**Background**

We supply drive components to makers of 1/16 radio-controlled cars. Their cars have a combined receiver and speed controller that also closes the steering loop. They need a five-wire steering servo without control electronics, for new cars and as a spare. In house we have stamping, die casting, injection moulding, automatic lathes, gear cutting, powder-metal presses, a toolroom and assembly lines. Motors, bearings, sensors, fasteners, boards and harnesses come from nearby suppliers.

**Goals**

- Stall torque of 0.177 N·m at 6 V: 1.8 kg at 10 mm on the horn. Hold 0.055 N·m steadily.
- 60° in 0.12 s or less, unloaded.
- 45° each way in the car, 90° each way at most. A runaway drive must not ruin the position signal.
- Free play at the horn of 2.5° at most.
- 17 g with lead and plug.
- Factory cost of 1.50 euros.

**Constraints**

- 200,000 a year.
- At most 47 mm long over the mounts and 16 mm wide. Below the mounting face, at most 22 mm deep and 36 mm long, including the lead's exit.
- Mounting: two 5 mm holes, 36.6 mm apart, open to the ends through 2.5 mm slots. The output axis is 11.4 mm from one hole.
- Horn: seat 10.6 mm above the mounting face; spline 5.9 mm across, 45 serrations, 4.1 mm long; screw hole 2.5 mm, 6 mm deep. At centre the horn points across the case. Its own spring saver takes the knocks.
- Receiver: 6 V of either polarity, up to 0.7 A, for the motor; 3.3 V, ground and one analogue input for position. Five-way ZH plug, 1.5 mm pitch; the socket is 90 mm away.
- Dust and grit from dry ground.

## Design

**How much gearing fits in 16 mm**

The receiver gives 6 V and 0.7 A, so I start with the motor. An N20 can stalls at 1.86 mN·m and 0.55 A and runs free at 15,000 rpm. A larger can, 15.5 x 12 x 18.6 mm, is tempting. But the horn seat is fixed 10.6 mm above the mounting face, and the gears push the motor's face 2 mm below it. With the full 22 mm of depth and a 1 mm floor, 19 mm remain. The larger can would leave 0.4 mm for its tail bearing and tags. The N20 is 15 mm long and fits.

If greased gears and bearings pass 0.7 of the torque, I need a ratio of at least 0.177 / (0.00186 x 0.7) = 136. The speed target, 500°/s, allows at most 90,000 / 500 = 180. Three meshes would need about 5.1 each. On an eight-tooth pinion of module 0.4 that is a 41-tooth wheel with a 16.4 mm pitch circle, wider than the whole servo. So there are four meshes: 8:32 and 9:35 at module 0.3, then 8:25 and 9:27 at module 0.4. Together they give 146 to 1.

The largest wheel, on the output, is 11.4 mm over its tips. With about 0.2 mm of clearance and a 1 mm wall on each side, the case comes out 14 mm wide.

**Two pins for four meshes**

The motor stands upright beside the position sensor. Laid flat, it would need a crown or bevel gear to turn the drive upward. Standing, it allows spur gears throughout, and they fold back and forth between two pins. The first and third gears share the middle pin, 7.2 mm from the output. The second runs on a far pin 6.6 mm further on.

The far pin lands only 0.6 mm from the motor's axis, so it cannot be seated in the deck. It stands on a small bridge over the motor pinion. The middle pin is 1.2 mm thick and the far one 1.0 mm, both of hardened 100Cr6. At stall the third gear loads the middle pin with 39 N and 15 N over a span of about 9.5 mm between the chamfered mouths of its seats. That is about 86 N·mm on a section modulus of 0.17 mm³, or about 505 MPa, which hardened steel carries easily.

**Teeth that will be stalled**

At 0.19 N·m the last mesh carries 0.19 / 0.0054 = 35 N on a 3.9 mm face. The third mesh carries 14 N on 1.7 mm. Metal gears would take this for good. But the four plastic gears weigh about 1.1 g by estimate, and in brass they would weigh about 7 g, which breaks the 17 g target. Four metal gears also sit badly with 1.50 euros. I choose moulded gears, which stand short stalls at best. How long the receiver lets a stall last must be asked of the buyer.

To help them, the teeth have a 25° pressure angle, the pinions are shifted out by a quarter module, and each tooth gap ends in a full round. I still estimate 65 to 70 MPa at the roots of the last two meshes at stall, close to yield for acetal and dry nylon, and about a third of that in steady holding. Tests must confirm it. But nylon that has taken up moisture from the air yields at about 45 MPa, so the third gear must be moulded in unfilled PEEK, which yields near 100 MPa. That costs some cents a piece and needs a hotter mould.

The materials alternate, so that no mesh runs like on like: a brass motor pinion, then nylon, acetal, PEEK and an acetal output gear. The motor pinion is brass because it must hold a press fit with only 0.4 mm between bore and tooth root. It is turned from bar and hobbed.

**An output shaft held by plastic**

Two ball bearings would serve the output well, but the cost aim rules them out. The acetal gear runs directly in the case: a 6 mm sleeve in the top cover and a 3 mm bore in the deck's boss. At stall, horn and mesh together put about 52 N on the upper journal. Over 5.94 x 1.9 mm that is under 5 MPa.

The tower's roof alone is too thin for this bearing, so the sleeve reaches down into a groove in the gear. This gives 2.2 mm of length without taking any tooth width.

Play is the harder problem. In the last mesh, 0.03 mm of backlash, 0.06 mm in the journals and 0.03 mm on the pin add up to 0.12 mm at 5.4 mm radius, or 1.3°. The earlier meshes bring it to about 1.9°. Ordinary moulding tolerances of 0.1 mm would swallow these clearances, and some gears would bind. The bores and seats are therefore moulded to size on ground core pins, in tools that hold about 0.01 mm. At 200,000 a year this costs less than reaming each part.

**Keeping the signal alive**

A potentiometer on the output axis gives the receiver its analogue voltage directly. A magnet and Hall chip would add a board. The 5 kΩ track spans 220°, or 110° each way. A lug under the output gear meets two posts on the deck at 100° each way, beyond the driven 90° and short of the track's ends. At stall the lug presses with about 0.19 / 0.0041 = 46 N, so each post is braced by walls. In a runaway the rotor's impact comes on top, and that load is still to be worked out. The potentiometer's shaft only turns the wiper; its flat begins below the gear's socket, so no thrust reaches it.

**Three shells and four screws**

A tub with a lid would hide either the gears or the motor behind the deck. I split the case in three: a middle case with the deck, open below for motor and potentiometer, and a cover at each end. All three are moulded in PA6-GF30. ABS would mould easily too, but it creeps more under pressed pins and formed threads, beside a warm motor. The top cover carries the ears and the output's more heavily loaded bearing, so that bearing's load reaches the car without crossing a seam. The smaller load on the lower bearing does cross the upper seam.

Four 1.4 x 22 mm thread-forming screws rise from the bottom corners through the two lower parts and have 5.5 mm in the top cover. Lips at the lower seam and a rim at the upper one locate the shells and obstruct grit.

Crush ribs grip the motor's flats, and beads on the bottom cover press it up against the deck. Two small screws hold the potentiometer. A 100 nF capacitor across the motor damps brush noise.

Assembly begins with the middle case upside down. The potentiometer and its screws go in, then the motor with pinion and capacitor already on it. The case is turned upright for pins, gears, grease and top cover. The lead is soldered from below: two wires to the motor, three to the potentiometer. A soft TPE strain relief sits in a notch across the lower seam, where closing the bottom cover squeezes it. For service, the same four screws release both covers.

**Where the targets stand**

- **Stall torque:** 0.19 N·m, calculated. Friction could bring it down to 0.179, so the margin may be 1%. It depends on the grease and is to be tested. By the estimate above, a moist nylon third gear would yield under it. The acetal teeth have no fatigue margin at stall, and at 65 to 70 MPa none against yield either. Wider faces or a stronger resin for the second and output gears must be worked out before release.
- **Steady torque:** 0.063 N·m, with about 0.18² x 10.9 = 0.4 W of heat in the motor. To be tested for temperature.
- **Speed:** 0.097 s per 60° at the motor's free speed. To be tested with the train's drag.
- **Travel:** met for the 45° each way in the car. The shaft itself turns 90° each way, but a flat horn cannot follow it all the way on one side (see the mounting below). A runaway into the stops is to be tested.
- **Free play:** about 1.9°, to be measured.
- **Mass:** about 16 g by estimate, to be weighed.
- **Size:** met. It is 42.2 of 47 mm over the ears and 14 of 16 mm wide; below the mounting face it is 19.4 of 22 mm deep and 32.1 of 36 mm long with the strain relief.
- **Mounting, horn and plug:** met at the given sizes. The cap over the middle pin stands 0.5 mm above the horn seat, 5.6 mm from the output axis. The horn stays off it at 45° each way, but a flat arm 4 mm wide would strike it at about 60° on one side. This stays open: either the middle pin is shortened so that the cap can come down below the horn seat, or the buyer confirms a horn that clears them.
- **Supply and lead:** met at stall, with 0.55 of 0.7 A, and in length, with about 107 mm for 90 mm. A reversal at full speed asks for nearly 2 x 0.55 = 1.1 A for a moment, which the receiver's current limit must hold. The buyer has yet to confirm that it does.
- **Dust and grit:** to be tested. There are no seals, so this servo is not for wet running.
- **Cost:** not costed; every part, the PEEK gear included, must be priced against the 1.50 euros first. Moulded gears, plain bearings, bores moulded to size and the absence of a slip clutch serve it.
- **Volume:** moulds suit 200,000 a year, but the gear-grade tools are the part of the plan that needs most care.

In the model that follows, the third gear is still nylon. Please hold the servo's release until that gear is changed, the second and output gears are strengthened, and all three have passed a stall test.

design.py (build123d, millimetres) builds the pieces and their assembly, and ends with product, the parts list, where each made piece names the folder of its shop programs. Its other words: bodies: what moves as one, the first standing still; joins: how the copies of a body hold; joints: a tree, each at 0 in the pose drawn; stops: copies that meet at the end of a range; couples: gears, screws, belts and cables; cables: drawn only; order: each copy with the way it comes from, and how far; show: about six seconds of the product at work; stands: false if it is held, hung or bolted down; mounted: what a wall, door or bench holds; part_of: the larger machine; carries: the load of its use; yearly: how many are made in a year; spec: the ratings, loads, sizes and flows of such a product; drives: what moves each axis; tools: tool points with their payload. Part 1 of 2:

FILE: design.py
"""Five-wire 17 g steering servo for 1/16 cars: motor, four spur meshes and a potentiometer in a three-part case.

X runs along the case away from the lead, Y across it, Z up the output shaft. The three case parts share
one datum, the middle of the underside. Gears stand on their own axis: a wheel turns a tooth to +X, a pinion a gap to -X.
"""

import math

from build123d import *


# Case
LENGTH, WIDTH, CORNER_R = 29, 14, 0.4
DRAFT = 0.6
LOWER_SEAM, UPPER_SEAM, ROOF_Z, TOWER_Z = 6.3, 17.5, 27, 29.7
COVER_WALL, CASE_WALL, FLOOR, INSIDE_R = 1, 1.4, 1, 0.3
ROOM_R = 0.45
EDGE_R, SEAM_BREAK = 0.2, 0.1
CLEAR = 0.2  # between a gear and what stands beside it
FIT, LEAD_IN = 0.1, 0.3  # play a side at moulded lips and pockets, and the chamfer that leads into them
SEAT_PLAY, CRUSH = 0.06, 0.04  # a side: a seat's wall stands off the bought part, and its lands are crushed by it

# Top cover
TOWER_END_X, TOWER_EDGE_R, HUMP_R = 0, 0.35, 4.3
RING_D, RING_H, CAP_D, CAP_H = 9, 0.2, 3.1, 0.8
SHOULDER_X, SHOULDER_Z, LEDGE = 6.2, 24.7, 0.5
ROOF_END_X, ROOF_FOOT_X = 12.7, 13.6
DIMPLE_AT, DIMPLE_D, DIMPLE_DEPTH = (10.7, -4.9), 1.5, 0.3
EAR_Z, EAR_T, EAR_SPAN, EAR_R, EAR_EDGE_R = 19.4, 1.6, 42.2, 0.8, 0.15
EAR_HOLE_D, EAR_HOLE_PITCH, EAR_SLOT = 5, 36.6, 2.5

# Case screws, from below through the corners; the potentiometer's have the same thread and head
SCREW_X, SCREW_Y, SCREW_D, SCREW_PITCH = 12.6, 5.1, 1.4, 0.5
SCREW_LENGTH, SCREW_HEAD_D, SCREW_HEAD_H = 22, 2.5, 0.8
SCREW_CLEAR_D, SCREW_PILOT_D, SCREW_BOSS_R, COLUMN_R = 1.6, 1.25, 1.6, 1.75
STEP_R, STEP_H = 1.6, 1  # the corner steps in which the heads lie

# Gear train: module, pinion teeth, wheel teeth of each mesh, 146 to 1 in all
MESH_1, MESH_2, MESH_3, MESH_4 = (0.3, 8, 32), (0.3, 9, 35), (0.4, 8, 25), (0.4, 9, 27)
# Teeth of 25 degrees with full round roots, in unfilled resin, nylon and acetal by turns.
# They serve for short stalls; the servo saver on the car's horn takes the knocks.
PRESSURE_ANGLE, SHIFT, TOPPING = 25, 0.25, 0.05  # in modules: pinions shifted out and wheels in, and what comes off the pinions' tips
BACKLASH, LAST_BACKLASH = 0.05, 0.03  # off the wheels
# Bores, seats and journals are moulded to size, in gear-grade tools whose ground pins are trimmed after the first shots. The output has under 2 degrees of play.
MIDDLE_PIN_D, FAR_PIN_D, PIN_PRESS, PIN_PLAY = 1.2, 1, 0.01, 0.03  # tight in the deck, free in the gears, size for size in the cover
END_FLOAT, WHEEL_GAP = 0.2, 0.3
MIDDLE_PIN_Z, MIDDLE_PIN_LENGTH, FAR_PIN_Z, FAR_PIN_LENGTH = 17.8, 12, 19.9, 6.3
FIRST_Z, SECOND_Z = 18.4, 20.5  # undersides of the first two wheels
FIRST_FACE, SECOND_FACE, THIRD_FACE, OUTPUT_FACE = 0.9, 1.7, 1.7, 3.9
THIRD_Z = SECOND_Z + SECOND_FACE + WHEEL_GAP
OUTPUT_Z = THIRD_Z + THIRD_FACE + WHEEL_GAP
THIRD_TOP_Z, SECOND_TOP_Z = OUTPUT_Z + OUTPUT_FACE, 24.9
CUP_D, FIRST_CUP_H, SECOND_CUP_H, FIRST_HUB_D = 2.9, 1.2, 1.1, 4.5  # cups over the pins' bosses, whose floors are the thrust faces
THRUST_D, THRUST_H = 2.1, 0.1  # the smooth ring on the end of a pinion
GATE_R, GATE_D, GATE_PIP, WELL_D, WELL_DEPTH = 3.1, 0.6, 0.2, 1.3, 0.3  # three pin gates, sunk in each compound gear's underside
PINION_Z, PINION_FACE, PINION_BORE, PINION_LEAD_IN = 18.2, 1.1, 0.99, 0.08
# The train is greased as it is built: every tooth, both pins, all thrust faces and both journals of the output gear.
# At a friction of 0.1 to 0.15, meshes and plain bearings together pass 0.76 to 0.66 of the motor's torque.
GREASE, EFFICIENCY = "silicone grease with PTFE, NLGI 2, safe for plastics, 0.1 g in all", 0.7


def centres(mesh):
    module, pinion, wheel = mesh
    return module * (pinion + wheel) / 2


def ratio(mesh):
    return mesh[2] / mesh[1]


OUTPUT_X = -6.9
MIDDLE_X = OUTPUT_X + centres(MESH_4)
FAR_X = MIDDLE_X + centres(MESH_3)
MOTOR_X = MIDDLE_X + centres(MESH_1)
PIN_SEATS = [(MIDDLE_X, MIDDLE_PIN_D, FIRST_Z + FIRST_CUP_H, MIDDLE_PIN_Z), (FAR_X, FAR_PIN_D, SECOND_Z + SECOND_CUP_H, FAR_PIN_Z)]  # x, pin, mouth, floor

# Output gear. The 5.9 mm spline is finely serrated for the car's own horn; a 25-tooth hobby horn does not fit it.
SPLINE_D, SPLINE_TEETH, SPLINE_DEPTH, SPLINE_Z, SPLINE_TOP_Z = 5.9, 45, 0.2, 30, 34.1
HORN_HOLE_D, HORN_HOLE_DEPTH = 2.5, 6
# It runs in two bearings of its own: a sleeve of the top cover, which reaches into a groove of the gear, and a bore in the deck's boss.
UPPER_BORE, SLEEVE_D, SLEEVE_Z = 6, 7.6, 27.7
LOWER_BORE, HUB_Z, BOSS_TOP_Z, JOURNAL_PLAY = 3, 20, 22.2, 0.06
HUB_D, RIM_D, RIM_DEPTH, KEY_Z, SOCKET_TOP_Z = 3.4, 7.2, 1.6, 22.8, 26.8
STEERING, TRAVEL, STOP_AT = 45, 90, 100  # degrees each way: in the car, the most that is ever driven, and to the stops
LUG_W, LUG_R, LUG_Z, LUG_GATE_W, LUG_GATE_H, LUG_GATE_STUB = 2, 5.2, 22.6, 1, 0.6, 0.35

# Middle case
DECK_UNDER_Z, DECK_Z, RIM_H, RIM_W, RIB = 16.8, 18.2, 0.5, 0.65, 0.8
OUTPUT_BOSS_D, PIN_BOSS_D, HOOD_D, HOOD_UNDER_Z = 4.8, 2.6, 6, 19.5
POST_R, POST_T, POST_Y, BRACE_T, BRACE_L = 3, 2.2, 5.7, 1, 5  # the two stop posts and the walls that brace them
LIP_W, LIP_H, SIDE_LIP, END_LIP = 0.5, 0.8, 19, 5
CRADLE_Z, CRADLE_PITCH, CRADLE_RAMP = 9, 4, 1.5

# N20 motor (a 030 can has no room under the deck) and its noise capacitor
MOTOR_D, MOTOR_FLATS, MOTOR_LENGTH, MOTOR_FACE_Z = 12, 10, 15, 17.4
MOTOR_BOSS_D, MOTOR_NOSE, MOTOR_TAIL, MOTOR_SHAFT_D, SHAFT_PLAY = 4, 0.7, 1, 1, 0.04
TAG_Y, TAG_W, TAG_T, TAG_H = 3.5, 1.4, 0.2, 1.5
MOTOR_RPM, MOTOR_STALL_NM = 15000, 0.00186
END_CAP_Z = MOTOR_FACE_Z - MOTOR_LENGTH
SOLDER_Z = END_CAP_Z - TAG_H / 2
CAPACITOR_X, CAPACITOR_D, CAPACITOR_T, LEG_D = -2, 3, 1.6, 0.4

# Bottom cover, under the motor
REST_PITCH, REST_L, REST_BEAD = 9, 3, 0.25  # two rests for the end cap, each with a bead that crushes to suit the can's length
TAG_WELL_Y, TAG_WELL_L, TAG_WELL_W, TAG_WELL_DEPTH = 3.9, 3, 2, 0.4

# Potentiometer: centred by its bush, clocked by four ribs, and screwed down by an ear on each side of its shaft
POT_SIZE, POT_H, POT_SHAFT_D, POT_FLAT, POT_SHAFT_TOP_Z, KEY_RIB_R = 8, 4.2, 1.3, 1, 26.5, 0.2
POT_LUG_X, POT_LUG_PITCH, POT_LUG_W, POT_LUG_H = 2.2, 2.5, 1, 2.4
POT_CORNER_R, POT_BEARING, POT_BUSH_D, POT_BUSH_H = 0.6, 3.2, 3, 1.2
POT_EAR_PITCH, POT_EAR_W, POT_EAR_T, POT_RIB_PITCH = 9.5, 2.5, 0.8, 5
POT_SCREW_LENGTH, POT_BOSS_R = 4, 1.4
POT_Z = DECK_UNDER_Z - FIT
POT_BACK_Z = POT_Z - POT_H
POT_SCREWS = [OUTPUT_X + way * POT_EAR_PITCH / 2 for way in (-1, 1)]

# Strain relief, across the lower seam
LEAD_Z, NOSE_L, NOSE_W, NOSE_H, FLANGE_T, FLANGE_W, FLANGE_H = 5.8, 3.1, 5.4, 2.6, 1.1, 6.4, 4
NOTCH_W, NOTCH_H, NECK_SQUEEZE = 5.4, 2.2, 0.25

# Lead and its five-way plug of the ZH type, 1.5 mm pitch
WIRE_D = 0.8
PLUG_PITCH, PLUG_W, PLUG_BODY_W, PLUG_L, PLUG_T, PLUG_KEY_L = 1.5, 9, 8, 4.2, 2.4, 3.2
PLUG_GRIP_W, PLUG_GRIP_L, PLUG_GRIP_H = 6.4, 0.5, 0.3
PLUG_PLACE = Location((15.7, -12.5, 9.7), (-45, 4, 0))
CONTACT_W, CONTACT_T, CONTACT_L, CONTACT_SET_BACK, HEADER_PIN = 1.1, 1.4, 3, 0.6, 0.5

# The lead leaves the strain relief flat, loops over the case, turns a quarter and passes down through the far ear.
# Each station: the middle wire's place, and the step from one wire to the next (black to brown).
LOOP = [
    ((-21.5, 0, 7.6), (0, -0.8, 0)),
    ((-25.5, 0.5, 11.3), (0, -0.8, 0.1)),
    ((-28.7, 1.5, 16.4), (-0.1, -0.8, 0.2)),
    ((-29.9, 3, 21.5), (0, -0.75, 0.3)),
    ((-28.8, 5, 26.9), (0.1, -0.7, 0.4)),
    ((-26, 7.5, 32.8), (0.1, -0.7, 0.4)),
    ((-21.4, 9, 37.1), (0, -0.75, 0.3)),
    ((-16.8, 9.5, 39.2), (0, -0.75, 0.3)),
    ((-12.2, 9.5, 39.7), (0, -0.75, 0.3)),
    ((-6.3, 9, 38.5), (0, -0.75, 0.3)),
    ((0.8, 8, 36), (0, -0.75, 0.3)),
    ((7.9, 6.5, 33.3), (-0.1, -0.75, 0.3)),
    ((12.8, 4.3, 30.3), (-0.1, -0.7, 0.4)),
    ((16, 2, 26.2), (0.1, -0.7, 0.4)),
    ((17.8, 0, 21.4), (0.55, -0.55, 0.2)),
    ((17.9, -1, 18.6), (0.8, -0.3, 0.1)),
    ((17.6, -3.2, 16.2), (1, -0.2, 0.1)),
    ((16.7, -7.6, 13.2), (1.1, -0.1, 0)),
]
BLACK_TUCK = (0.3, 0.3, -0.4)  # under the ear the black wire lies behind the red one
MOTOR_WIRE_DIP = (3.4, 1.2)  # inside, the motor's wires pass under the other three: how far along, how far down
WIRE_COLOURS = ["#1a1414", "#b5303c", "#e6e0d2", "#c9a238", "#7a5048"]

UP = (Align.CENTER, Align.CENTER, Align.MIN)
DOWN = (Align.CENTER, Align.CENTER, Align.MAX)
CORNERS = [(sx * SCREW_X, sy * SCREW_Y) for sx in (-1, 1) for sy in (-1, 1)]


def level(z):
    return Plane.XY.offset(z)


def lean(height):
    """How far a drafted wall moves in over a height."""
    return height * math.tan(math.radians(DRAFT))


def polar(radius, degrees):
    return radius * math.cos(math.radians(degrees)), radius * math.sin(math.radians(degrees))


GATES = [polar(GATE_R, angle) for angle in (0, 120, 240)]


def tip_radius(module, teeth, shift):
    return module * (teeth / 2 + 1 + shift - (TOPPING if shift > 0 else 0))


def wheel_room(mesh):
    """The radius that a mesh's wheel needs to turn in."""
    return tip_radius(mesh[0], mesh[2], -SHIFT) + CLEAR


def gear_outline(module, teeth, shift, thinning, z, first=0):
    """Involute spur teeth at height z, the first of them so many pitches from +X."""
    angle = math.radians(PRESSURE_ANGLE)
    pitch_r = module * teeth / 2
    base_r, root_r, tip_r = pitch_r * math.cos(angle), pitch_r - module * (1.25 - shift), tip_radius(module, teeth, shift)
    thickness = module * (math.pi / 2 + 2 * shift * math.tan(angle)) - thinning

    def roll(radius):
        return math.acos(min(base_r / radius, 1))

    def half_width(radius):
        return math.degrees(thickness / (2 * pitch_r) + math.tan(angle) - angle - math.tan(roll(radius)) + roll(radius))

    # Below the foot the gap is a full round, tangent to both flanks, so that the root has no notch
    foot_r = pitch_r
    for _ in range(20):
        gap = math.pi / teeth - math.radians(half_width(foot_r))
        half_gap, slant = foot_r * math.sin(gap), gap + roll(foot_r)
        foot_r = math.hypot(half_gap, root_r + half_gap * (1 - math.sin(slant)) / math.cos(slant))
    start_r = max(base_r, foot_r)
    flank = [start_r + (tip_r - start_r) * part for part in (0, 0.15, 0.4, 0.7, 1)]
    step, foot, land = 360 / teeth, half_width(foot_r), half_width(tip_r)
    with BuildSketch(level(z)) as outline:
        with BuildLine():
            for at in ((first + k) * step for k in range(teeth)):
                for side in (-1, 1):
                    Spline([polar(r, at + side * half_width(r)) for r in flank])
                    if foot_r < base_r:
                        Line(polar(foot_r, at + side * foot), polar(base_r, at + side * foot))
                Line(polar(tip_r, at - land), polar(tip_r, at + land))
                ThreePointArc(polar(foot_r, at + foot), polar(root_r, at + step / 2), polar(foot_r, at + step - foot))
        make_face()
    return outline.sketch


def pinion_outline(mesh, z):
    """A gap faces -X."""
    return gear_outline(mesh[0], mesh[1], SHIFT, 0, z, first=(mesh[1] + 1) % 2 / 2)


def wheel_outline(mesh, backlash=BACKLASH):
    return gear_outline(mesh[0], mesh[2], -SHIFT, backlash, 0)


def case_outline(z):
    with BuildSketch(level(z)) as outline:
        RectangleRounded(LENGTH, WIDTH, CORNER_R)
    return outline.sketch


def corner_blocks(radius, z):
    """The case's four corners, rounded about the screws."""
    with BuildSketch(level(z)) as outline:
        with GridLocations(2 * (SCREW_X + radius), 2 * (SCREW_Y + radius), 2, 2):
            RectangleRounded(4 * radius, 4 * radius, radius)
    return outline.sketch


def room_outline(wall, boss_r, z, corner_r=ROOM_R):
    """The inside of the case, between its walls and its screw bosses."""
    with BuildSketch(level(z)) as outline:
        Rectangle(LENGTH - 2 * wall, WIDTH - 2 * wall)
        add(corner_blocks(boss_r, 0), mode=Mode.SUBTRACT)
        at_wall = [v for v in outline.vertices() if max(abs(v.X) - LENGTH / 2, abs(v.Y) - WIDTH / 2) + wall > -0.01]
        fillet(at_wall, corner_r)
    return outline.sketch


def drafted(outline, height, end_r=0):
    """A prism that rises from a level outline (or hangs from it, if height is negative), and narrows by the mould's draft."""
    way = Vector(0, 0, math.copysign(1, height))
    with BuildPart() as prism:
        extrude(outline, abs(height), dir=way)
        draft(prism.faces().filter_by(lambda face: abs(face.normal_at().Z) < 0.5), Plane(outline.bounding_box().center(), z_dir=way), DRAFT)
        if end_r:
            fillet(prism.faces().sort_by(Axis((0, 0, 0), way))[-1].edges(), end_r)
    return prism.part


def pot_boss_outline():
    """The bosses of the potentiometer's two screws: one grows from the end wall, the other stands in a cross rib."""
    with BuildSketch(level(DECK_UNDER_Z)) as outline:
        with Locations([(x, 0) for x in POT_SCREWS]):
            Circle(POT_BOSS_R)
        with Locations((POT_SCREWS[0], 0)):
            Rectangle(POT_SCREWS[0] + (LENGTH - CASE_WALL) / 2, 2 * POT_BOSS_R, align=(Align.MAX, Align.CENTER))
        with Locations((POT_SCREWS[1], 0)):
            Rectangle(RIB, WIDTH - CASE_WALL)
    return outline.sketch


def crush_ribs(x, pitch, across, from_z):
    """Four ribs on the side walls, ramped at their lower ends, which a body with two flats crushes as it goes home."""
    wall_y, flat_y = WIDTH / 2 - CASE_WALL, across / 2 - CRUSH
    with BuildPart() as ribs:
        with BuildSketch([Plane.YZ.offset(x + way * pitch / 2) for way in (-1, 1)]):
            Polygon((wall_y, from_z), (wall_y, DECK_UNDER_Z), (flat_y, DECK_UNDER_Z), (flat_y + lean(DECK_UNDER_Z - from_z - CRADLE_RAMP), from_z + CRADLE_RAMP), align=None)
            mirror(about=Plane.YZ)
        extrude(amount=RIB / 2, both=True)
    return ribs.part


def stop_outline(braced=False):
    """A post on the deck, which the output gear's lug meets face to face; braced: with its walls, along the side and in to the boss."""
    with BuildSketch(level(DECK_Z)) as outline:
        with Locations(Location((OUTPUT_X, 0), 180 - STOP_AT)):
            with Locations((POST_R, -LUG_W / 2)):
                Rectangle(POST_Y, POST_T, align=(Align.MIN, Align.MAX))
                if braced:
                    Rectangle(POST_R - LOWER_BORE / 2, RIB, align=(Align.MAX, Align.MAX))
        if braced:
            with Locations((OUTPUT_X, POST_Y)):
                Rectangle(BRACE_L, BRACE_T, align=(Align.CENTER, Align.MAX))
        Rectangle(LENGTH, 2 * POST_Y, mode=Mode.INTERSECT)
        with Locations((MIDDLE_X, 0)):
            Circle(wheel_room(MESH_3), mode=Mode.SUBTRACT)
    return outline.sketch


def motor_outline(x, z, play=0):
    with BuildSketch(level(z)) as outline:
        with Locations((x, 0)):
            Circle(MOTOR_D / 2 + play)
            Rectangle(2 * MOTOR_D, MOTOR_FLATS + 2 * play, mode=Mode.INTERSECT)
    return outline.sketch


def key_outline(z, play=0):
    """The potentiometer shaft's D section, its flat toward -X. With play, its socket: two ribs on the flat and two lands in a V opposite take the play up."""
    flat_x = POT_SHAFT_D / 2 - POT_FLAT
    with BuildSketch(level(z)) as outline:
        Circle(POT_SHAFT_D / 2 + play)
        with Locations((flat_x - play, 0)):
            Rectangle(POT_SHAFT_D, 2 * POT_SHAFT_D, align=(Align.MAX, Align.CENTER), mode=Mode.SUBTRACT)
        if play:
            with Locations([(flat_x + CRUSH - KEY_RIB_R, way * POT_SHAFT_D / 4) for way in (-1, 1)]):
                Circle(KEY_RIB_R, mode=Mode.SUBTRACT)
            with PolarLocations(POT_SHAFT_D / 2 - CRUSH, 2, start_angle=-45, angular_range=180):
                Rectangle(POT_SHAFT_D, POT_SHAFT_D, align=(Align.MIN, Align.CENTER), mode=Mode.SUBTRACT)
    return outline.sketch


def lip_outline(play):
    """Lips of the lower seam, along both sides and the far end; with play, the rebates that take them."""
    with BuildSketch(level(LOWER_SEAM)) as outline:
        with GridLocations(0, WIDTH - 2 * CASE_WALL + LIP_W, 1, 2):
            Rectangle(SIDE_LIP + 2 * play, LIP_W + 2 * play)
        with Locations((LENGTH / 2 - CASE_WALL + LIP_W / 2, 0)):
            Rectangle(LIP_W + 2 * play, END_LIP + 2 * play)
    return outline.sketch


def notch_outline():
    """The opening for the strain relief, partly in the middle case and partly in the bottom cover."""
    with BuildSketch(Plane.YZ.offset(-LENGTH / 2)) as outline:
        with Locations((0, LEAD_Z)):
            RectangleRounded(NOTCH_W, NOTCH_H, CORNER_R)
    return outline.sketch


def ribbon_slot():
    with BuildSketch(Plane.YZ) as outline:
        SlotOverall(5 * WIRE_D + FIT, WIRE_D + FIT)
    return outline.sketch


def ear_openings():
    """The mounting holes, and the slots that open them to the ears' tips."""
    with BuildSketch(level(EAR_Z)) as outline:
        with Locations((EAR_HOLE_PITCH / 2, 0)):
            Circle(EAR_HOLE_D / 2)
            Rectangle(EAR_HOLE_D, EAR_SLOT, align=(Align.MIN, Align.CENTER))
        with Locations((EAR_SPAN / 2, 0)):
            Rectangle(EAR_HOLE_D, 2 * EAR_SLOT, align=(Align.MIN, Align.CENTER))
        fillet([v for v in outline.vertices() if math.isclose(abs(v.Y), EAR_SLOT / 2)], EDGE_R)
        mirror(about=Plane.YZ)
    return outline.sketch


def under_ledge():
    """What the gear chamber gives up at its far end, to keep the wall's thickness under the shoulder's ledge."""
    with BuildPart() as filling:
        with BuildSketch(level(SHOULDER_Z - COVER_WALL)):
            with Locations((SHOULDER_X, 0)):
                Rectangle(LENGTH / 2, WIDTH, align=(Align.MIN, Align.CENTER))
                Rectangle(ROOF_END_X - SHOULDER_X - COVER_WALL / 2, WIDTH - 2 * LEDGE - 2 * COVER_WALL, align=(Align.MIN, Align.CENTER), mode=Mode.SUBTRACT)
        extrude(amount=ROOF_Z - SHOULDER_Z + COVER_WALL)
    return filling.part


def seat(diameter, depth):
    """A cutter for a seat that runs down from its origin: three flat lands centre a round spigot without play."""
    with BuildPart() as cutter:
        with BuildSketch():
            Circle(diameter / 2 + SEAT_PLAY)
            RegularPolygon(diameter / 2 - CRUSH, 3, major_radius=False, mode=Mode.INTERSECT)
        extrude(amount=-depth)
        Cone(diameter / 2 - FIT, diameter / 2 + LEAD_IN / 2 + SEAT_PLAY, LEAD_IN, align=DOWN)
    return cutter.part


def pinion_room():
    """The seat of the motor's nose, and the tapered room above it in which the pinion turns."""
    room_r, seat_depth = MOTOR_BOSS_D / 2 - SEAT_PLAY, MOTOR_NOSE + FIT
    with BuildPart() as cutter:
        with Locations(from_below(MOTOR_X, 0, MOTOR_FACE_Z)):
            add(seat(MOTOR_BOSS_D, seat_depth))
        with Locations((MOTOR_X, 0, MOTOR_FACE_Z + seat_depth)):
            Cone(room_r, room_r - SEAT_PLAY, HOOD_UNDER_Z - MOTOR_FACE_Z - seat_depth, align=UP)
    return cutter.part


def led_in_hole(diameter, depth, lead_in=LEAD_IN):
    """A cutter for a hole that runs down from its origin, with a chamfered mouth."""
    with BuildPart() as cutter:
        Cylinder(diameter / 2, depth, align=DOWN)
        Cone(diameter / 2, diameter / 2 + lead_in / 2, lead_in, align=DOWN)
    return cutter.part


def from_below(x, y, z):
    return Location((x, y, z), (180, 0, 0))


def ears():
    """Both slotted ears as one plate, its upper edges rounded."""
    with BuildPart() as plate:
        with BuildSketch(level(EAR_Z)):
            RectangleRounded(EAR_SPAN, WIDTH - 2 * lean(EAR_Z - UPPER_SEAM), EAR_R)
        extrude(amount=EAR_T, taper=DRAFT)
        extrude(ear_openings(), EAR_T, dir=(0, 0, 1), mode=Mode.SUBTRACT)
        fillet(plate.faces().sort_by(Axis.Z)[-1].edges(), EAR_EDGE_R)
    return plate.part


def shouldered_body():
    """The top cover up to its roof: the sides slope down to the far end, and the roof runs on level inside their ledge."""
    with BuildPart() as roof:
        with BuildSketch(Plane.XZ):
            Polygon((0, SHOULDER_Z - COVER_WALL), (ROOF_FOOT_X, SHOULDER_Z - COVER_WALL), (ROOF_FOOT_X, SHOULDER_Z), (ROOF_END_X, ROOF_Z), (0, ROOF_Z), align=None)
        extrude(amount=WIDTH / 2 - LEDGE, both=True)
        fillet([edge for edge in roof.edges() if edge.center().Z > SHOULDER_Z + FIT and edge.center().X > FIT], EDGE_R)
    with BuildPart() as body:
        extrude(case_outline(UPPER_SEAM), ROOF_Z - UPPER_SEAM, taper=DRAFT)
        with BuildSketch(Plane.XZ):
            Polygon((SHOULDER_X, ROOF_Z), (LENGTH / 2, SHOULDER_Z), (LENGTH / 2, ROOF_Z), align=None)
        extrude(amount=WIDTH, both=True, mode=Mode.SUBTRACT)
        fillet([edge for edge in body.edges() if edge.center().Z > SHOULDER_Z and not math.isclose(edge.center().X, SHOULDER_X)], EDGE_R)
        add(roof.part)
    return body.part


def make_top_cover():
    low_ceiling, high_ceiling, end_x = ROOF_Z - COVER_WALL, TOWER_Z - COVER_WALL, LENGTH / 2

    def tower_outline(z, wall):
        inset = lean(z - UPPER_SEAM)
        with BuildSketch(level(z)) as outline:
            with Locations((TOWER_END_X - wall, 0)):
                RectangleRounded(TOWER_END_X + end_x - inset - 2 * wall, WIDTH - 2 * inset - 2 * wall, CORNER_R - inset, align=(Align.MAX, Align.CENTER))
            with Locations((MIDDLE_X, 0)):
                Circle(HUMP_R - wall)
            if wall:
                add(corner_blocks(SCREW_BOSS_R + inset, 0), mode=Mode.SUBTRACT)
        return outline.sketch

    with BuildPart() as cover:
        # Tower over the output gear, with the round hump over the middle pin
        extrude(tower_outline(low_ceiling, 0), TOWER_Z - low_ceiling, dir=(0, 0, 1), taper=DRAFT)
        fillet(cover.faces().sort_by(Axis.Z)[-1].edges(), TOWER_EDGE_R)
        add(shouldered_body())
        with Locations((OUTPUT_X, 0, TOWER_Z)):
            Cylinder(RING_D / 2, RING_H, align=UP)
        with Locations((MIDDLE_X, 0, TOWER_Z)):
            Cylinder(CAP_D / 2, CAP_H, align=UP)
        fillet(cover.faces().sort_by(Axis.Z)[-1].edges(), EDGE_R)
        with Locations((*DIMPLE_AT, ROOF_Z)):
            Hole(DIMPLE_D / 2, DIMPLE_DEPTH)
        add(ears())
        # Gear chamber in three heights: under the shoulder, under the roof, in the tower
        add(drafted(room_outline(COVER_WALL, SCREW_BOSS_R, UPPER_SEAM), low_ceiling - UPPER_SEAM) - under_ledge(), mode=Mode.SUBTRACT)
        add(drafted(tower_outline(low_ceiling, COVER_WALL), high_ceiling - low_ceiling), mode=Mode.SUBTRACT)
        # Sockets for the two pins, whose bosses set the gears' end float
        for x, pin_d, gear_top, ceiling, pin_top in (
            (MIDDLE_X, MIDDLE_PIN_D, THIRD_TOP_Z, high_ceiling, MIDDLE_PIN_Z + MIDDLE_PIN_LENGTH),
            (FAR_X, FAR_PIN_D, SECOND_TOP_Z, low_ceiling, FAR_PIN_Z + FAR_PIN_LENGTH),
        ):
            with Locations((x, 0, gear_top + END_FLOAT)):
                Cylinder(PIN_BOSS_D / 2, ceiling - gear_top - END_FLOAT, align=UP)
            with Locations(from_below(x, 0, gear_top + END_FLOAT)):
                add(led_in_hole(pin_d, pin_top - gear_top), mode=Mode.SUBTRACT)
                Cone(pin_d / 2, pin_d / 2 + LEAD_IN, LEAD_IN, align=DOWN, mode=Mode.SUBTRACT)
        # Sleeve of the output gear's upper bearing, whose end sets that gear's float
        with Locations((OUTPUT_X, 0, SLEEVE_Z)):
            Cylinder(SLEEVE_D / 2, high_ceiling - SLEEVE_Z, align=UP)
        with Locations(from_below(OUTPUT_X, 0, SLEEVE_Z)):
            add(led_in_hole(UPPER_BORE, TOWER_Z + RING_H - SLEEVE_Z), mode=Mode.SUBTRACT)
        # Pilots for the screws, which run on to core out the corners
        for x, y in CORNERS:
            depth = (high_ceiling if x < 0 else SHOULDER_Z) - UPPER_SEAM
            with Locations(from_below(x, y, UPPER_SEAM)):
                add(led_in_hole(SCREW_PILOT_D, LEAD_IN), mode=Mode.SUBTRACT)
                Cone(SCREW_PILOT_D / 2 - lean(depth), SCREW_PILOT_D / 2, depth, align=DOWN, mode=Mode.SUBTRACT)
    return cover.part


def make_middle_case():
    pot_ear_z = POT_BACK_Z + POT_EAR_T
    with BuildPart() as case:
        extrude(case_outline(LOWER_SEAM), UPPER_SEAM - LOWER_SEAM, taper=DRAFT)
        chamfer(case.faces().sort_by(Axis.Z)[-1].edges(), SEAM_BREAK)
        # Gear deck, with the rim that locates the top cover
        extrude(room_outline(COVER_WALL + FIT, SCREW_BOSS_R + FIT, UPPER_SEAM), DECK_Z + RIM_H - UPPER_SEAM)
        chamfer(case.faces().sort_by(Axis.Z)[-1].edges(), LEAD_IN, LEAD_IN / 2)
        extrude(room_outline(COVER_WALL + FIT + RIM_W, SCREW_BOSS_R + FIT + RIM_W, DECK_Z, 0.1), RIM_H, mode=Mode.SUBTRACT)
        # Hood that carries the far pin over the motor pinion, and the output gear's boss; both stand back from the first gear
        for x, diameter, top in ((MOTOR_X, HOOD_D, SECOND_Z - CLEAR), (OUTPUT_X, OUTPUT_BOSS_D, BOSS_TOP_Z)):
            with BuildSketch(level(DECK_Z)):
                with Locations((x, 0)):
                    Circle(diameter / 2)
                with Locations((MIDDLE_X, 0)):
                    Circle(wheel_room(MESH_1), mode=Mode.SUBTRACT)
            extrude(amount=top - DECK_Z, taper=DRAFT)
        # Stop posts, braced up to the lug's underside
        stop = drafted(stop_outline(), OUTPUT_Z - WHEEL_GAP - DECK_Z) + drafted(stop_outline(braced=True), BOSS_TOP_Z - DECK_Z)
        add(stop)
        mirror(stop, about=Plane.XZ)
        # Bosses of the two pins, on which the first and second gears rest
        for (x, pin_d, mouth, floor), foot in zip(PIN_SEATS, (DECK_Z, SECOND_Z - CLEAR)):
            with Locations((x, 0, mouth)):
                Cylinder(PIN_BOSS_D / 2, mouth - foot, align=DOWN)
                add(led_in_hole(pin_d - PIN_PRESS, mouth - floor, LEAD_IN / 2), mode=Mode.SUBTRACT)
        # Room for motor and potentiometer, with the ribs that grip them
        add(drafted(room_outline(CASE_WALL, COLUMN_R, LOWER_SEAM), DECK_UNDER_Z - LOWER_SEAM, INSIDE_R), mode=Mode.SUBTRACT)
        for boss in pot_boss_outline().faces():
            add(drafted(boss, pot_ear_z - DECK_UNDER_Z))
        add(crush_ribs(OUTPUT_X, POT_RIB_PITCH, POT_SIZE, POT_BACK_Z))
        add(crush_ribs(MOTOR_X, CRADLE_PITCH, MOTOR_FLATS, CRADLE_Z))
        extrude(motor_outline(MOTOR_X, DECK_UNDER_Z, FIT), MOTOR_FACE_Z - DECK_UNDER_Z, mode=Mode.SUBTRACT)
        add(pinion_room(), mode=Mode.SUBTRACT)
        # The output gear's lower bearing, and under it the seat of the potentiometer's bush; the shaft passes between them freely
        with Locations((OUTPUT_X, 0, BOSS_TOP_Z)):
            add(led_in_hole(LOWER_BORE, BOSS_TOP_Z - HUB_Z, CLEAR), mode=Mode.SUBTRACT)
            Hole(POT_SHAFT_D / 2 + CLEAR, BOSS_TOP_Z - DECK_UNDER_Z)
        with Locations(from_below(OUTPUT_X, 0, DECK_UNDER_Z)):
            add(seat(POT_BUSH_D, POT_BUSH_H + FIT), mode=Mode.SUBTRACT)
        # Screw holes, rebates and notch
        with Locations([from_below(x, 0, pot_ear_z) for x in POT_SCREWS]):
            add(led_in_hole(SCREW_PILOT_D, POT_SCREW_LENGTH), mode=Mode.SUBTRACT)
        with Locations([(x, y, LOWER_SEAM) for x, y in CORNERS]):
            Cone(SCREW_CLEAR_D / 2 + lean(UPPER_SEAM - LOWER_SEAM), SCREW_CLEAR_D / 2, UPPER_SEAM - LOWER_SEAM, align=UP, mode=Mode.SUBTRACT)
        extrude(lip_outline(FIT), LIP_H + 2 * FIT, mode=Mode.SUBTRACT)
        extrude(notch_outline(), CASE_WALL + FIT, mode=Mode.SUBTRACT)
    return case.part


def make_bottom_cover():
    with BuildPart() as cover:
        add(drafted(case_outline(LOWER_SEAM), -LOWER_SEAM, EDGE_R))
        chamfer(cover.faces().sort_by(Axis.Z)[-1].edges(), SEAM_BREAK)
        extrude(corner_blocks(STEP_R, 0), STEP_H, mode=Mode.SUBTRACT)
        # The room steps in round the corner steps, to keep the floor's thickness
        shelf_z = STEP_H + FLOOR - 2 * FIT
        add(drafted(room_outline(CASE_WALL, COLUMN_R, LOWER_SEAM), shelf_z - LOWER_SEAM), mode=Mode.SUBTRACT)
        add(drafted(room_outline(CASE_WALL + lean(LOWER_SEAM - shelf_z), STEP_R + RIB, shelf_z, CORNER_R), FLOOR - shelf_z, INSIDE_R), mode=Mode.SUBTRACT)
        # Ring that centres the motor's tail, which ends clear of the floor
        ring_h = END_CAP_Z - REST_BEAD - FIT - FLOOR
        with Locations((MOTOR_X, 0, FLOOR + ring_h)):
            Cylinder(MOTOR_BOSS_D / 2 + RIB, ring_h, align=DOWN)
            add(led_in_hole(MOTOR_BOSS_D + 2 * FIT, ring_h), mode=Mode.SUBTRACT)
        # Two rests that hold the motor up against the deck, and wells for its tags and their solder
        with BuildSketch(Plane.XZ):
            rest_z = END_CAP_Z - REST_BEAD
            with Locations([(MOTOR_X + way * REST_PITCH / 2, rest_z) for way in (-1, 1)]):
                Rectangle(RIB, rest_z - FLOOR, align=(Align.CENTER, Align.MAX))
                Trapezoid(RIB - 2 * FIT, REST_BEAD + CRUSH, 55, align=(Align.CENTER, Align.MIN))
        extrude(amount=REST_L / 2, both=True)
        with BuildSketch(level(FLOOR)):
            with Locations([(MOTOR_X, way * TAG_WELL_Y) for way in (-1, 1)]):
                RectangleRounded(TAG_WELL_L, TAG_WELL_W, ROOM_R)
        extrude(amount=-TAG_WELL_DEPTH, mode=Mode.SUBTRACT)
        extrude(lip_outline(0), LIP_H)
        chamfer(cover.edges().group_by(Axis.Z)[-1], LEAD_IN / 2)
        with Locations([(x, y, LOWER_SEAM) for x, y in CORNERS]):
            Cone(SCREW_CLEAR_D / 2, SCREW_CLEAR_D / 2 + lean(LOWER_SEAM - STEP_H), LOWER_SEAM - STEP_H, align=DOWN, mode=Mode.SUBTRACT)
        extrude(notch_outline(), CASE_WALL + FIT, mode=Mode.SUBTRACT)
    return cover.part


def make_output_gear():
    """Origin on the underside of the teeth."""
    groove_z, journal_top = SLEEVE_Z - END_FLOAT - OUTPUT_Z, BOSS_TOP_Z + WHEEL_GAP - OUTPUT_Z
    spline_from, spline_to, hub_from = SPLINE_Z - OUTPUT_Z, SPLINE_TOP_Z - OUTPUT_Z, HUB_Z - OUTPUT_Z
    step, tip_r = 360 / SPLINE_TEETH, SPLINE_D / 2
    with BuildPart() as gear:
        with BuildSketch(level(spline_from)):
            tooth = ((tip_r - SPLINE_DEPTH, -0.42), (tip_r, -0.12), (tip_r, 0.12), (tip_r - SPLINE_DEPTH, 0.42))
            Polygon([polar(r, (k + part) * step) for k in range(SPLINE_TEETH) for r, part in tooth], align=None)
        extrude(amount=spline_to - spline_from)
        with BuildSketch(Plane.XZ):
            Polygon((tip_r - LEAD_IN, spline_to), (tip_r + LEAD_IN, spline_to - LEAD_IN), (tip_r + LEAD_IN, spline_to), align=None)
        revolve(axis=Axis.Z, mode=Mode.SUBTRACT)
        # Teeth, cored from below and grooved from above for the cover's sleeve
        extrude(wheel_outline(MESH_4, LAST_BACKLASH), OUTPUT_FACE)
        Cylinder(RIM_D / 2, RIM_DEPTH, align=UP, mode=Mode.SUBTRACT)
        with Locations((0, 0, groove_z)):
            Cylinder(SLEEVE_D / 2 + CLEAR, OUTPUT_FACE - groove_z, align=UP, mode=Mode.SUBTRACT)
            Cylinder((UPPER_BORE - JOURNAL_PLAY) / 2, spline_from - groove_z, align=UP)
        # Hub, whose lower end is the second journal and stands on the floor of its bore
        with Locations((0, 0, RIM_DEPTH)):
            Cone(HUB_D / 2 - lean(RIM_DEPTH - journal_top), HUB_D / 2, RIM_DEPTH - journal_top, align=DOWN)
        fillet(gear.edges().filter_by_position(Axis.Z, RIM_DEPTH - FIT, RIM_DEPTH + FIT).filter_by(GeomType.CIRCLE), INSIDE_R)
        with Locations((0, 0, hub_from)):
            Cylinder((LOWER_BORE - JOURNAL_PLAY) / 2, journal_top - hub_from, align=UP)
        chamfer(gear.faces().sort_by(Axis.Z)[0].edges(), LEAD_IN / 2)
        # Stop lug, on the side that never meshes; the gate's stub on its end stays inside the teeth's circle
        with BuildSketch():
            Rectangle(LUG_R, LUG_W, align=(Align.MAX, Align.CENTER))
        extrude(amount=LUG_Z - OUTPUT_Z, taper=DRAFT)
        Box(RIM_D / 2 + FIT, LUG_W, RIM_DEPTH, align=(Align.MAX, Align.CENTER, Align.MIN))
        Box(LUG_R + LUG_GATE_STUB, LUG_GATE_W, LUG_GATE_H, align=(Align.MAX, Align.CENTER, Align.MAX))
        # Socket for the potentiometer's flatted shaft, which only has to turn the wiper
        extrude(key_outline(KEY_Z - OUTPUT_Z, SEAT_PLAY), SOCKET_TOP_Z - KEY_Z, mode=Mode.SUBTRACT)
        with Locations(from_below(0, 0, hub_from)):
            add(led_in_hole(POT_SHAFT_D + 2 * SEAT_PLAY, KEY_Z - HUB_Z), mode=Mode.SUBTRACT)
        with Locations((0, 0, KEY_Z - OUTPUT_Z)):
            Cone(POT_SHAFT_D / 2 + SEAT_PLAY, FIT, 2 * LEAD_IN, align=UP, mode=Mode.SUBTRACT)
        with Locations((0, 0, spline_to)):
            Cone(HORN_HOLE_D / 2 - 2 * lean(HORN_HOLE_DEPTH), HORN_HOLE_D / 2, HORN_HOLE_DEPTH, align=DOWN, mode=Mode.SUBTRACT)
    return gear.part


def compound_gear(driven, face, driving, teeth_top, top, pin_d, cup_h=0, hub_h=0):
    """A wheel with the next mesh's pinion on top of it, which runs on a pin; origin on the wheel's underside"""
    with BuildPart() as gear:
        extrude(wheel_outline(driven), face)
        extrude(pinion_outline(driving, face), teeth_top - face)
        if top > teeth_top:
            Cylinder(THRUST_D / 2, top, align=UP)
        if hub_h:
            Cylinder(FIRST_HUB_D / 2, hub_h, align=UP)
        if cup_h:
            Cylinder(CUP_D / 2, cup_h, align=UP, mode=Mode.SUBTRACT)
        with Locations(from_below(0, 0, cup_h)):
            add(led_in_hole(pin_d + PIN_PLAY, top - cup_h), mode=Mode.SUBTRACT)
        # Each gate breaks off in a well, short of the wheel's face and away from the thrust faces
        with Locations(GATES):
            Cylinder(WELL_D / 2, WELL_DEPTH, align=UP, mode=Mode.SUBTRACT)
        with Locations([(x, y, WELL_DEPTH) for x, y in GATES]):
            Cylinder(GATE_D / 2, GATE_PIP, align=DOWN)
    return gear.part


def make_first_gear():
    """Its hub is a cup over the deck's pin boss, and the third gear rests on the ring at its top"""
    top = THIRD_Z - FIRST_Z
    return compound_gear(MESH_1, FIRST_FACE, MESH_2, top - THRUST_H, top, MIDDLE_PIN_D, FIRST_CUP_H, SECOND_Z - WHEEL_GAP - FIRST_Z)


def make_second_gear():
    """Cupped over the hood's pin boss"""
    return compound_gear(MESH_2, SECOND_FACE, MESH_3, THIRD_Z + THIRD_FACE + END_FLOAT - SECOND_Z, SECOND_TOP_Z - SECOND_Z, FAR_PIN_D, SECOND_CUP_H)


def make_third_gear():
    top = THIRD_TOP_Z - THIRD_Z
    return compound_gear(MESH_3, THIRD_FACE, MESH_4, top, top, MIDDLE_PIN_D)


def make_motor_pinion():
    """Pressed on the motor's shaft"""
    with BuildPart() as pinion:
        extrude(pinion_outline(MESH_1, 0), PINION_FACE)
        with Locations(from_below(0, 0, 0)):
            CounterSinkHole(PINION_BORE / 2, PINION_BORE / 2 + PINION_LEAD_IN, PINION_FACE, 90)
    return pinion.part


def gear_pin(diameter, length):
    with BuildPart() as pin:
        Cylinder(diameter / 2, length, align=UP)
        chamfer(pin.edges().filter_by(GeomType.CIRCLE), 0.1)
    return pin.part


def make_middle_pin():
    return gear_pin(MIDDLE_PIN_D, MIDDLE_PIN_LENGTH)


def make_far_pin():
    return gear_pin(FAR_PIN_D, FAR_PIN_LENGTH)


def make_strain_relief():
    """Origin on the case's end face. The notch squeezes its neck, which then grips the ribbon."""
    with BuildPart() as relief:
        with BuildSketch(Plane.YZ):
            RectangleRounded(NOSE_W, NOSE_H, 2 * CORNER_R)
        extrude(amount=-NOSE_L)
        fillet(relief.faces().sort_by(Axis.X)[0].edges(), CORNER_R)
        with BuildSketch(Plane.YZ.offset(-FLANGE_T), Plane.YZ.offset(CASE_WALL + FIT)):
            RectangleRounded(FLANGE_W, FLANGE_H, CORNER_R)
        extrude(amount=FLANGE_T)
        fillet(relief.faces().filter_by(Plane.YZ).sort_by(Axis.X)[1].outer_wire().edges(), LEAD_IN)
        with BuildSketch(Plane.YZ):
            RectangleRounded(NOTCH_W, NOTCH_H + 2 * NECK_SQUEEZE, CORNER_R)
        extrude(amount=CASE_WALL + FIT)
        extrude(ribbon_slot(), NOSE_L, both=True, mode=Mode.SUBTRACT)
    return relief.part


def make_motor():
    """Can, plastic end cap and solder tags; origin on the front face"""
    with BuildPart() as motor:
        extrude(motor_outline(0, 0), -MOTOR_LENGTH)
        fillet(motor.faces().sort_by(Axis.Z)[-1].edges(), LEAD_IN)
        Cylinder(MOTOR_BOSS_D / 2, MOTOR_NOSE, align=UP)
        with Locations((0, 0, -MOTOR_LENGTH)):
            Cylinder(MOTOR_BOSS_D / 2, MOTOR_TAIL, align=DOWN)
            with GridLocations(0, 2 * TAG_Y, 1, 2):
                Box(TAG_W, TAG_T, TAG_H, align=DOWN)
        with Locations((0, 0, MOTOR_NOSE)):
            Hole((MOTOR_SHAFT_D + SHAFT_PLAY) / 2, MOTOR_LENGTH + MOTOR_NOSE)
    return motor.part


def make_motor_shaft():
    """Its end is knurled to 1.05 mm, which bites into the pinion; the knurl is drawn plain"""
    with BuildPart() as shaft:
        with Locations((0, 0, -MOTOR_LENGTH)):
            Cylinder(MOTOR_SHAFT_D / 2, MOTOR_LENGTH + PINION_Z + PINION_FACE - MOTOR_FACE_Z, align=UP)
        chamfer(shaft.faces().sort_by(Axis.Z)[-1].edges(), 0.1)
    return shaft.part


def make_capacitor():
    """Ceramic disc beside the motor; its legs run under the end cap to the inner faces of the tags"""
    leg_y, reach = TAG_Y - TAG_T / 2 - LEG_D / 2, MOTOR_X + TAG_W / 2 - CAPACITOR_X
    with BuildPart() as capacitor:
        with Locations((0, 0, -LEG_D)):
            Cylinder(CAPACITOR_D / 2, CAPACITOR_T, align=UP)
        fillet(capacitor.edges().filter_by(GeomType.CIRCLE), LEG_D / 2)
        for side in (-1, 1):
            with BuildLine() as leg:
                FilletPolyline((0, side * LEG_D), (leg_y, side * leg_y), (reach, side * leg_y), radius=1)
            with BuildSketch(Plane(leg.line @ 0, z_dir=leg.line % 0)):
                Circle(LEG_D / 2)
            sweep(path=leg.line)
    return capacitor.part


def make_potentiometer():
    """Square body with a bush, three solder lugs, and two ears on its back plate; origin on the face toward the deck"""
    with BuildPart() as pot:
        with BuildSketch():
            RectangleRounded(POT_SIZE, POT_SIZE, POT_CORNER_R)
        extrude(amount=-POT_H)
        chamfer(pot.faces().sort_by(Axis.Z)[-1].edges(), LEAD_IN)
        with GridLocations(POT_EAR_PITCH, 0, 2, 1):
            Hole(POT_BOSS_R + FIT, POT_H - POT_EAR_T)
        with BuildSketch(level(-POT_H)):
            SlotCenterToCenter(POT_EAR_PITCH, POT_EAR_W)
        extrude(amount=POT_EAR_T)
        with GridLocations(POT_EAR_PITCH, 0, 2, 1):
            Hole(SCREW_CLEAR_D / 2)
        Cylinder(POT_BUSH_D / 2, POT_BUSH_H, align=UP)
        chamfer(pot.faces().sort_by(Axis.Z)[-1].edges(), LEAD_IN / 2)
        with Locations((POT_LUG_X, 0, -POT_H)):
            with GridLocations(0, POT_LUG_PITCH, 1, 3):
                Box(TAG_T, POT_LUG_W, POT_LUG_H, align=DOWN)
        Hole((POT_SHAFT_D + SHAFT_PLAY) / 2, POT_BEARING)
    return pot.part


def make_potentiometer_shaft():
    """Its flat begins short of the output gear's socket, so that no thrust reaches it"""
    shoulder = KEY_Z - LEAD_IN - POT_Z
    with BuildPart() as shaft:
        extrude(key_outline(shoulder), POT_SHAFT_TOP_Z - POT_Z - shoulder)
        chamfer(shaft.faces().sort_by(Axis.Z)[-1].edges(), LEAD_IN / 2)
        with Locations((0, 0, shoulder)):
            Cylinder(POT_SHAFT_D / 2, shoulder + POT_BEARING, align=DOWN)
    return shaft.part


def tapping_screw(length):
    """Thread-forming screw with a small pan head and a cross recess"""
    with BuildPart() as screw:
        Cylinder(SCREW_HEAD_D / 2, SCREW_HEAD_H, align=UP)
        fillet(screw.faces().sort_by(Axis.Z)[-1].edges(), SCREW_HEAD_H / 2)
        Cylinder(SCREW_D / 2, length, align=DOWN)
        chamfer(screw.faces().sort_by(Axis.Z)[0].edges(), LEAD_IN)
        for plane in (Plane.XZ, Plane.YZ):
            with BuildSketch(plane):
                with Locations((0, SCREW_HEAD_H)):
                    Trapezoid(SCREW_D, 0.7, 55, rotation=180, align=(Align.CENTER, Align.MIN))
            extrude(amount=0.2, both=True, mode=Mode.SUBTRACT)
    return screw.part


def make_case_screw():
    return tapping_screw(SCREW_LENGTH)


def make_potentiometer_screw():
    return tapping_screw(POT_SCREW_LENGTH)


def make_plug():
    """Origin in the face where the wires enter; the keys at its sides let it into the socket one way only."""
    with BuildPart() as plug:
        Box(PLUG_BODY_W, PLUG_T, PLUG_L, align=DOWN)
        chamfer(plug.faces().sort_by(Axis.Z)[0].edges(), EDGE_R)
        with Locations((0, -PLUG_T / 4, 0)):
            Box(PLUG_W, PLUG_T / 2, PLUG_KEY_L, align=DOWN)
        # Ridge for a fingernail
        with Locations((0, -PLUG_T / 2, 0)):
            Box(PLUG_GRIP_W, 2 * PLUG_GRIP_H, PLUG_GRIP_L, align=DOWN)
        with GridLocations(PLUG_PITCH, 0, 5, 1):
            Box(CONTACT_W, CONTACT_T, CONTACT_SET_BACK + CONTACT_L, align=DOWN, mode=Mode.SUBTRACT)
            Box(HEADER_PIN + FIT, HEADER_PIN + FIT, PLUG_L, align=DOWN, mode=Mode.SUBTRACT)
    return plug.part


def make_plug_contact():
    """A crimp barrel for the wire, and a socket for the header's 0.5 mm pin"""
    with BuildPart() as contact:
        Box(CONTACT_W, CONTACT_T, CONTACT_L, align=DOWN)
        Hole(WIRE_D / 2, CONTACT_L / 3)
        with Locations(from_below(0, 0, -CONTACT_L)):
            Hole(HEADER_PIN / 2, CONTACT_L / 2)
    return contact.part


def plug_way(way):
    """The place of contact -2 (black) to 2 (brown)."""
    return PLUG_PLACE * Location((way * PLUG_PITCH, 0, -CONTACT_SET_BACK))


def wire(way):
    """Wire -2 (black) to 2 (brown), from its solder joint inside to its contact in the plug."""
    y, entry_x = -way * WIRE_D, -LENGTH / 2 + CASE_WALL + FIT + FLANGE_T
    if way < 0:
        tag_y = (TAG_Y + TAG_T / 2 + WIRE_D / 2) * (1 if way == -2 else -1)
        inside = [((MOTOR_X, tag_y, SOLDER_Z), (-1, 0, 0)), ((MOTOR_X - MOTOR_D / 2, tag_y, SOLDER_Z), (-1, 0, 0)), ((entry_x + MOTOR_WIRE_DIP[0], y, LEAD_Z - MOTOR_WIRE_DIP[1]), (-0.85, 0, 0.5))]
    else:
        lug = (OUTPUT_X + POT_LUG_X - TAG_T / 2 - WIRE_D / 2, (1 - way) * POT_LUG_PITCH, POT_BACK_Z - POT_LUG_H / 2)
        inside = [(lug, (0, 0, -1))]
    through_relief = [((x, y, LEAD_Z), (-1, 0, 0)) for x in (entry_x, -LENGTH / 2 - NOSE_L)]
    crimp, inward = plug_way(way).position, -PLUG_PLACE.z_axis.direction
    free = [Vector(through_relief[-1][0]), *(Vector(at) + way * Vector(step) for at, step in LOOP), crimp - inward]
    if way == -2:
        free[-3:-1] = [at + Vector(BLACK_TUCK) for at in free[-3:-1]]
    loop = [(at, ((after - at).normalized() + (at - before).normalized()).normalized()) for before, at, after in zip(free, free[1:], free[2:])]
    points = [*inside, *through_relief, *loop, (free[-1], inward), (crimp + inward * CONTACT_L / 3, inward)]
    return {"d": WIRE_D, "finish": WIRE_COLOURS[way + 2] + " plastic", "through": [["case", list(at), list(heading)] for at, heading in points]}

if __name__ == "__main__":
    case_screw, potentiometer_screw, plug_contact = make_case_screw(), make_potentiometer_screw(), make_plug_contact()
    assembly = Compound(children=[
        Location((0, 0, 0)) * make_middle_case(),  # Middle case-1
        Location((0, 0, 0)) * make_top_cover(),  # Top cover-1
        Location((0, 0, 0)) * make_bottom_cover(),  # Bottom cover-1
        Location((OUTPUT_X, 0, OUTPUT_Z)) * make_output_gear(),  # Output gear-1
        Location((MIDDLE_X, 0, THIRD_Z)) * make_third_gear(),  # Third gear-1
        Location((FAR_X, 0, SECOND_Z)) * make_second_gear(),  # Second gear-1
        Location((MIDDLE_X, 0, FIRST_Z)) * make_first_gear(),  # First gear-1
        Location((MOTOR_X, 0, PINION_Z)) * make_motor_pinion(),  # Motor pinion-1
        Location((MIDDLE_X, 0, MIDDLE_PIN_Z)) * make_middle_pin(),  # Middle pin-1
        Location((FAR_X, 0, FAR_PIN_Z)) * make_far_pin(),  # Far pin-1
        Location((MOTOR_X, 0, MOTOR_FACE_Z)) * make_motor(),  # Motor-1
        Location((MOTOR_X, 0, MOTOR_FACE_Z)) * make_motor_shaft(),  # Motor shaft-1
        Location((CAPACITOR_X, 0, SOLDER_Z)) * make_capacitor(),  # Capacitor-1
        Location((OUTPUT_X, 0, POT_Z)) * make_potentiometer(),  # Potentiometer-1
        Location((OUTPUT_X, 0, POT_Z)) * make_potentiometer_shaft(),  # Potentiometer shaft-1
        *[from_below(x, 0, POT_BACK_Z) * potentiometer_screw for x in POT_SCREWS],  # Potentiometer screw
        *[from_below(x, y, STEP_H) * case_screw for x, y in CORNERS],  # Case screw
        Location((-LENGTH / 2, 0, LEAD_Z)) * make_strain_relief(),  # Strain relief-1
        PLUG_PLACE * make_plug(),  # Plug-1
        *[plug_way(way) * plug_contact for way in range(-2, 3)],  # Plug contact
    ])

RATIO = ratio(MESH_1) * ratio(MESH_2) * ratio(MESH_3) * ratio(MESH_4)
STALL_NM = round(MOTOR_STALL_NM * RATIO * EFFICIENCY, 3)
MOTOR = f"brushed DC motor N20, 6 V, {MOTOR_RPM} rpm, stall 1.86 mN m at 0.55 A, knurled 1 mm shaft"
POTENTIOMETER = "rotary potentiometer 8 mm, 5k linear, 220 deg, 0.05 W, flatted 1.3 mm shaft, two fixing ears"
PLUG = "five-way crimp plug, ZH type, 1.5 mm pitch, 1 A"
BLACK, WHITE = "#1b1f20 plastic", "#ecebe4 plastic"
CASE_SCREWS = [f"Case screw-{k}" for k in range(1, 5)]
CONTACTS = [f"Plug contact-{k}" for k in range(1, 6)]


def hinge(name, body, x, z):
    return {"name": name, "type": "hinge", "on": "case", "moves": body, "at": [x, 0, z], "axis": [0, 0, 1]}


def forming_thread(length):
    return [{"male": True, "d": SCREW_D, "pitch": -SCREW_PITCH, "from": [0, 0, 0], "to": [0, 0, -length]}]


def put(copies, way, travel):
    return {"put": copies, "from": [0, 0, way], "travel": travel}


def greased(step, where):
    return {**step, "grease": where}


product = {
    "name": "Five-wire 17 g steering servo for 1/16 RC cars",
    "yearly": 200000,
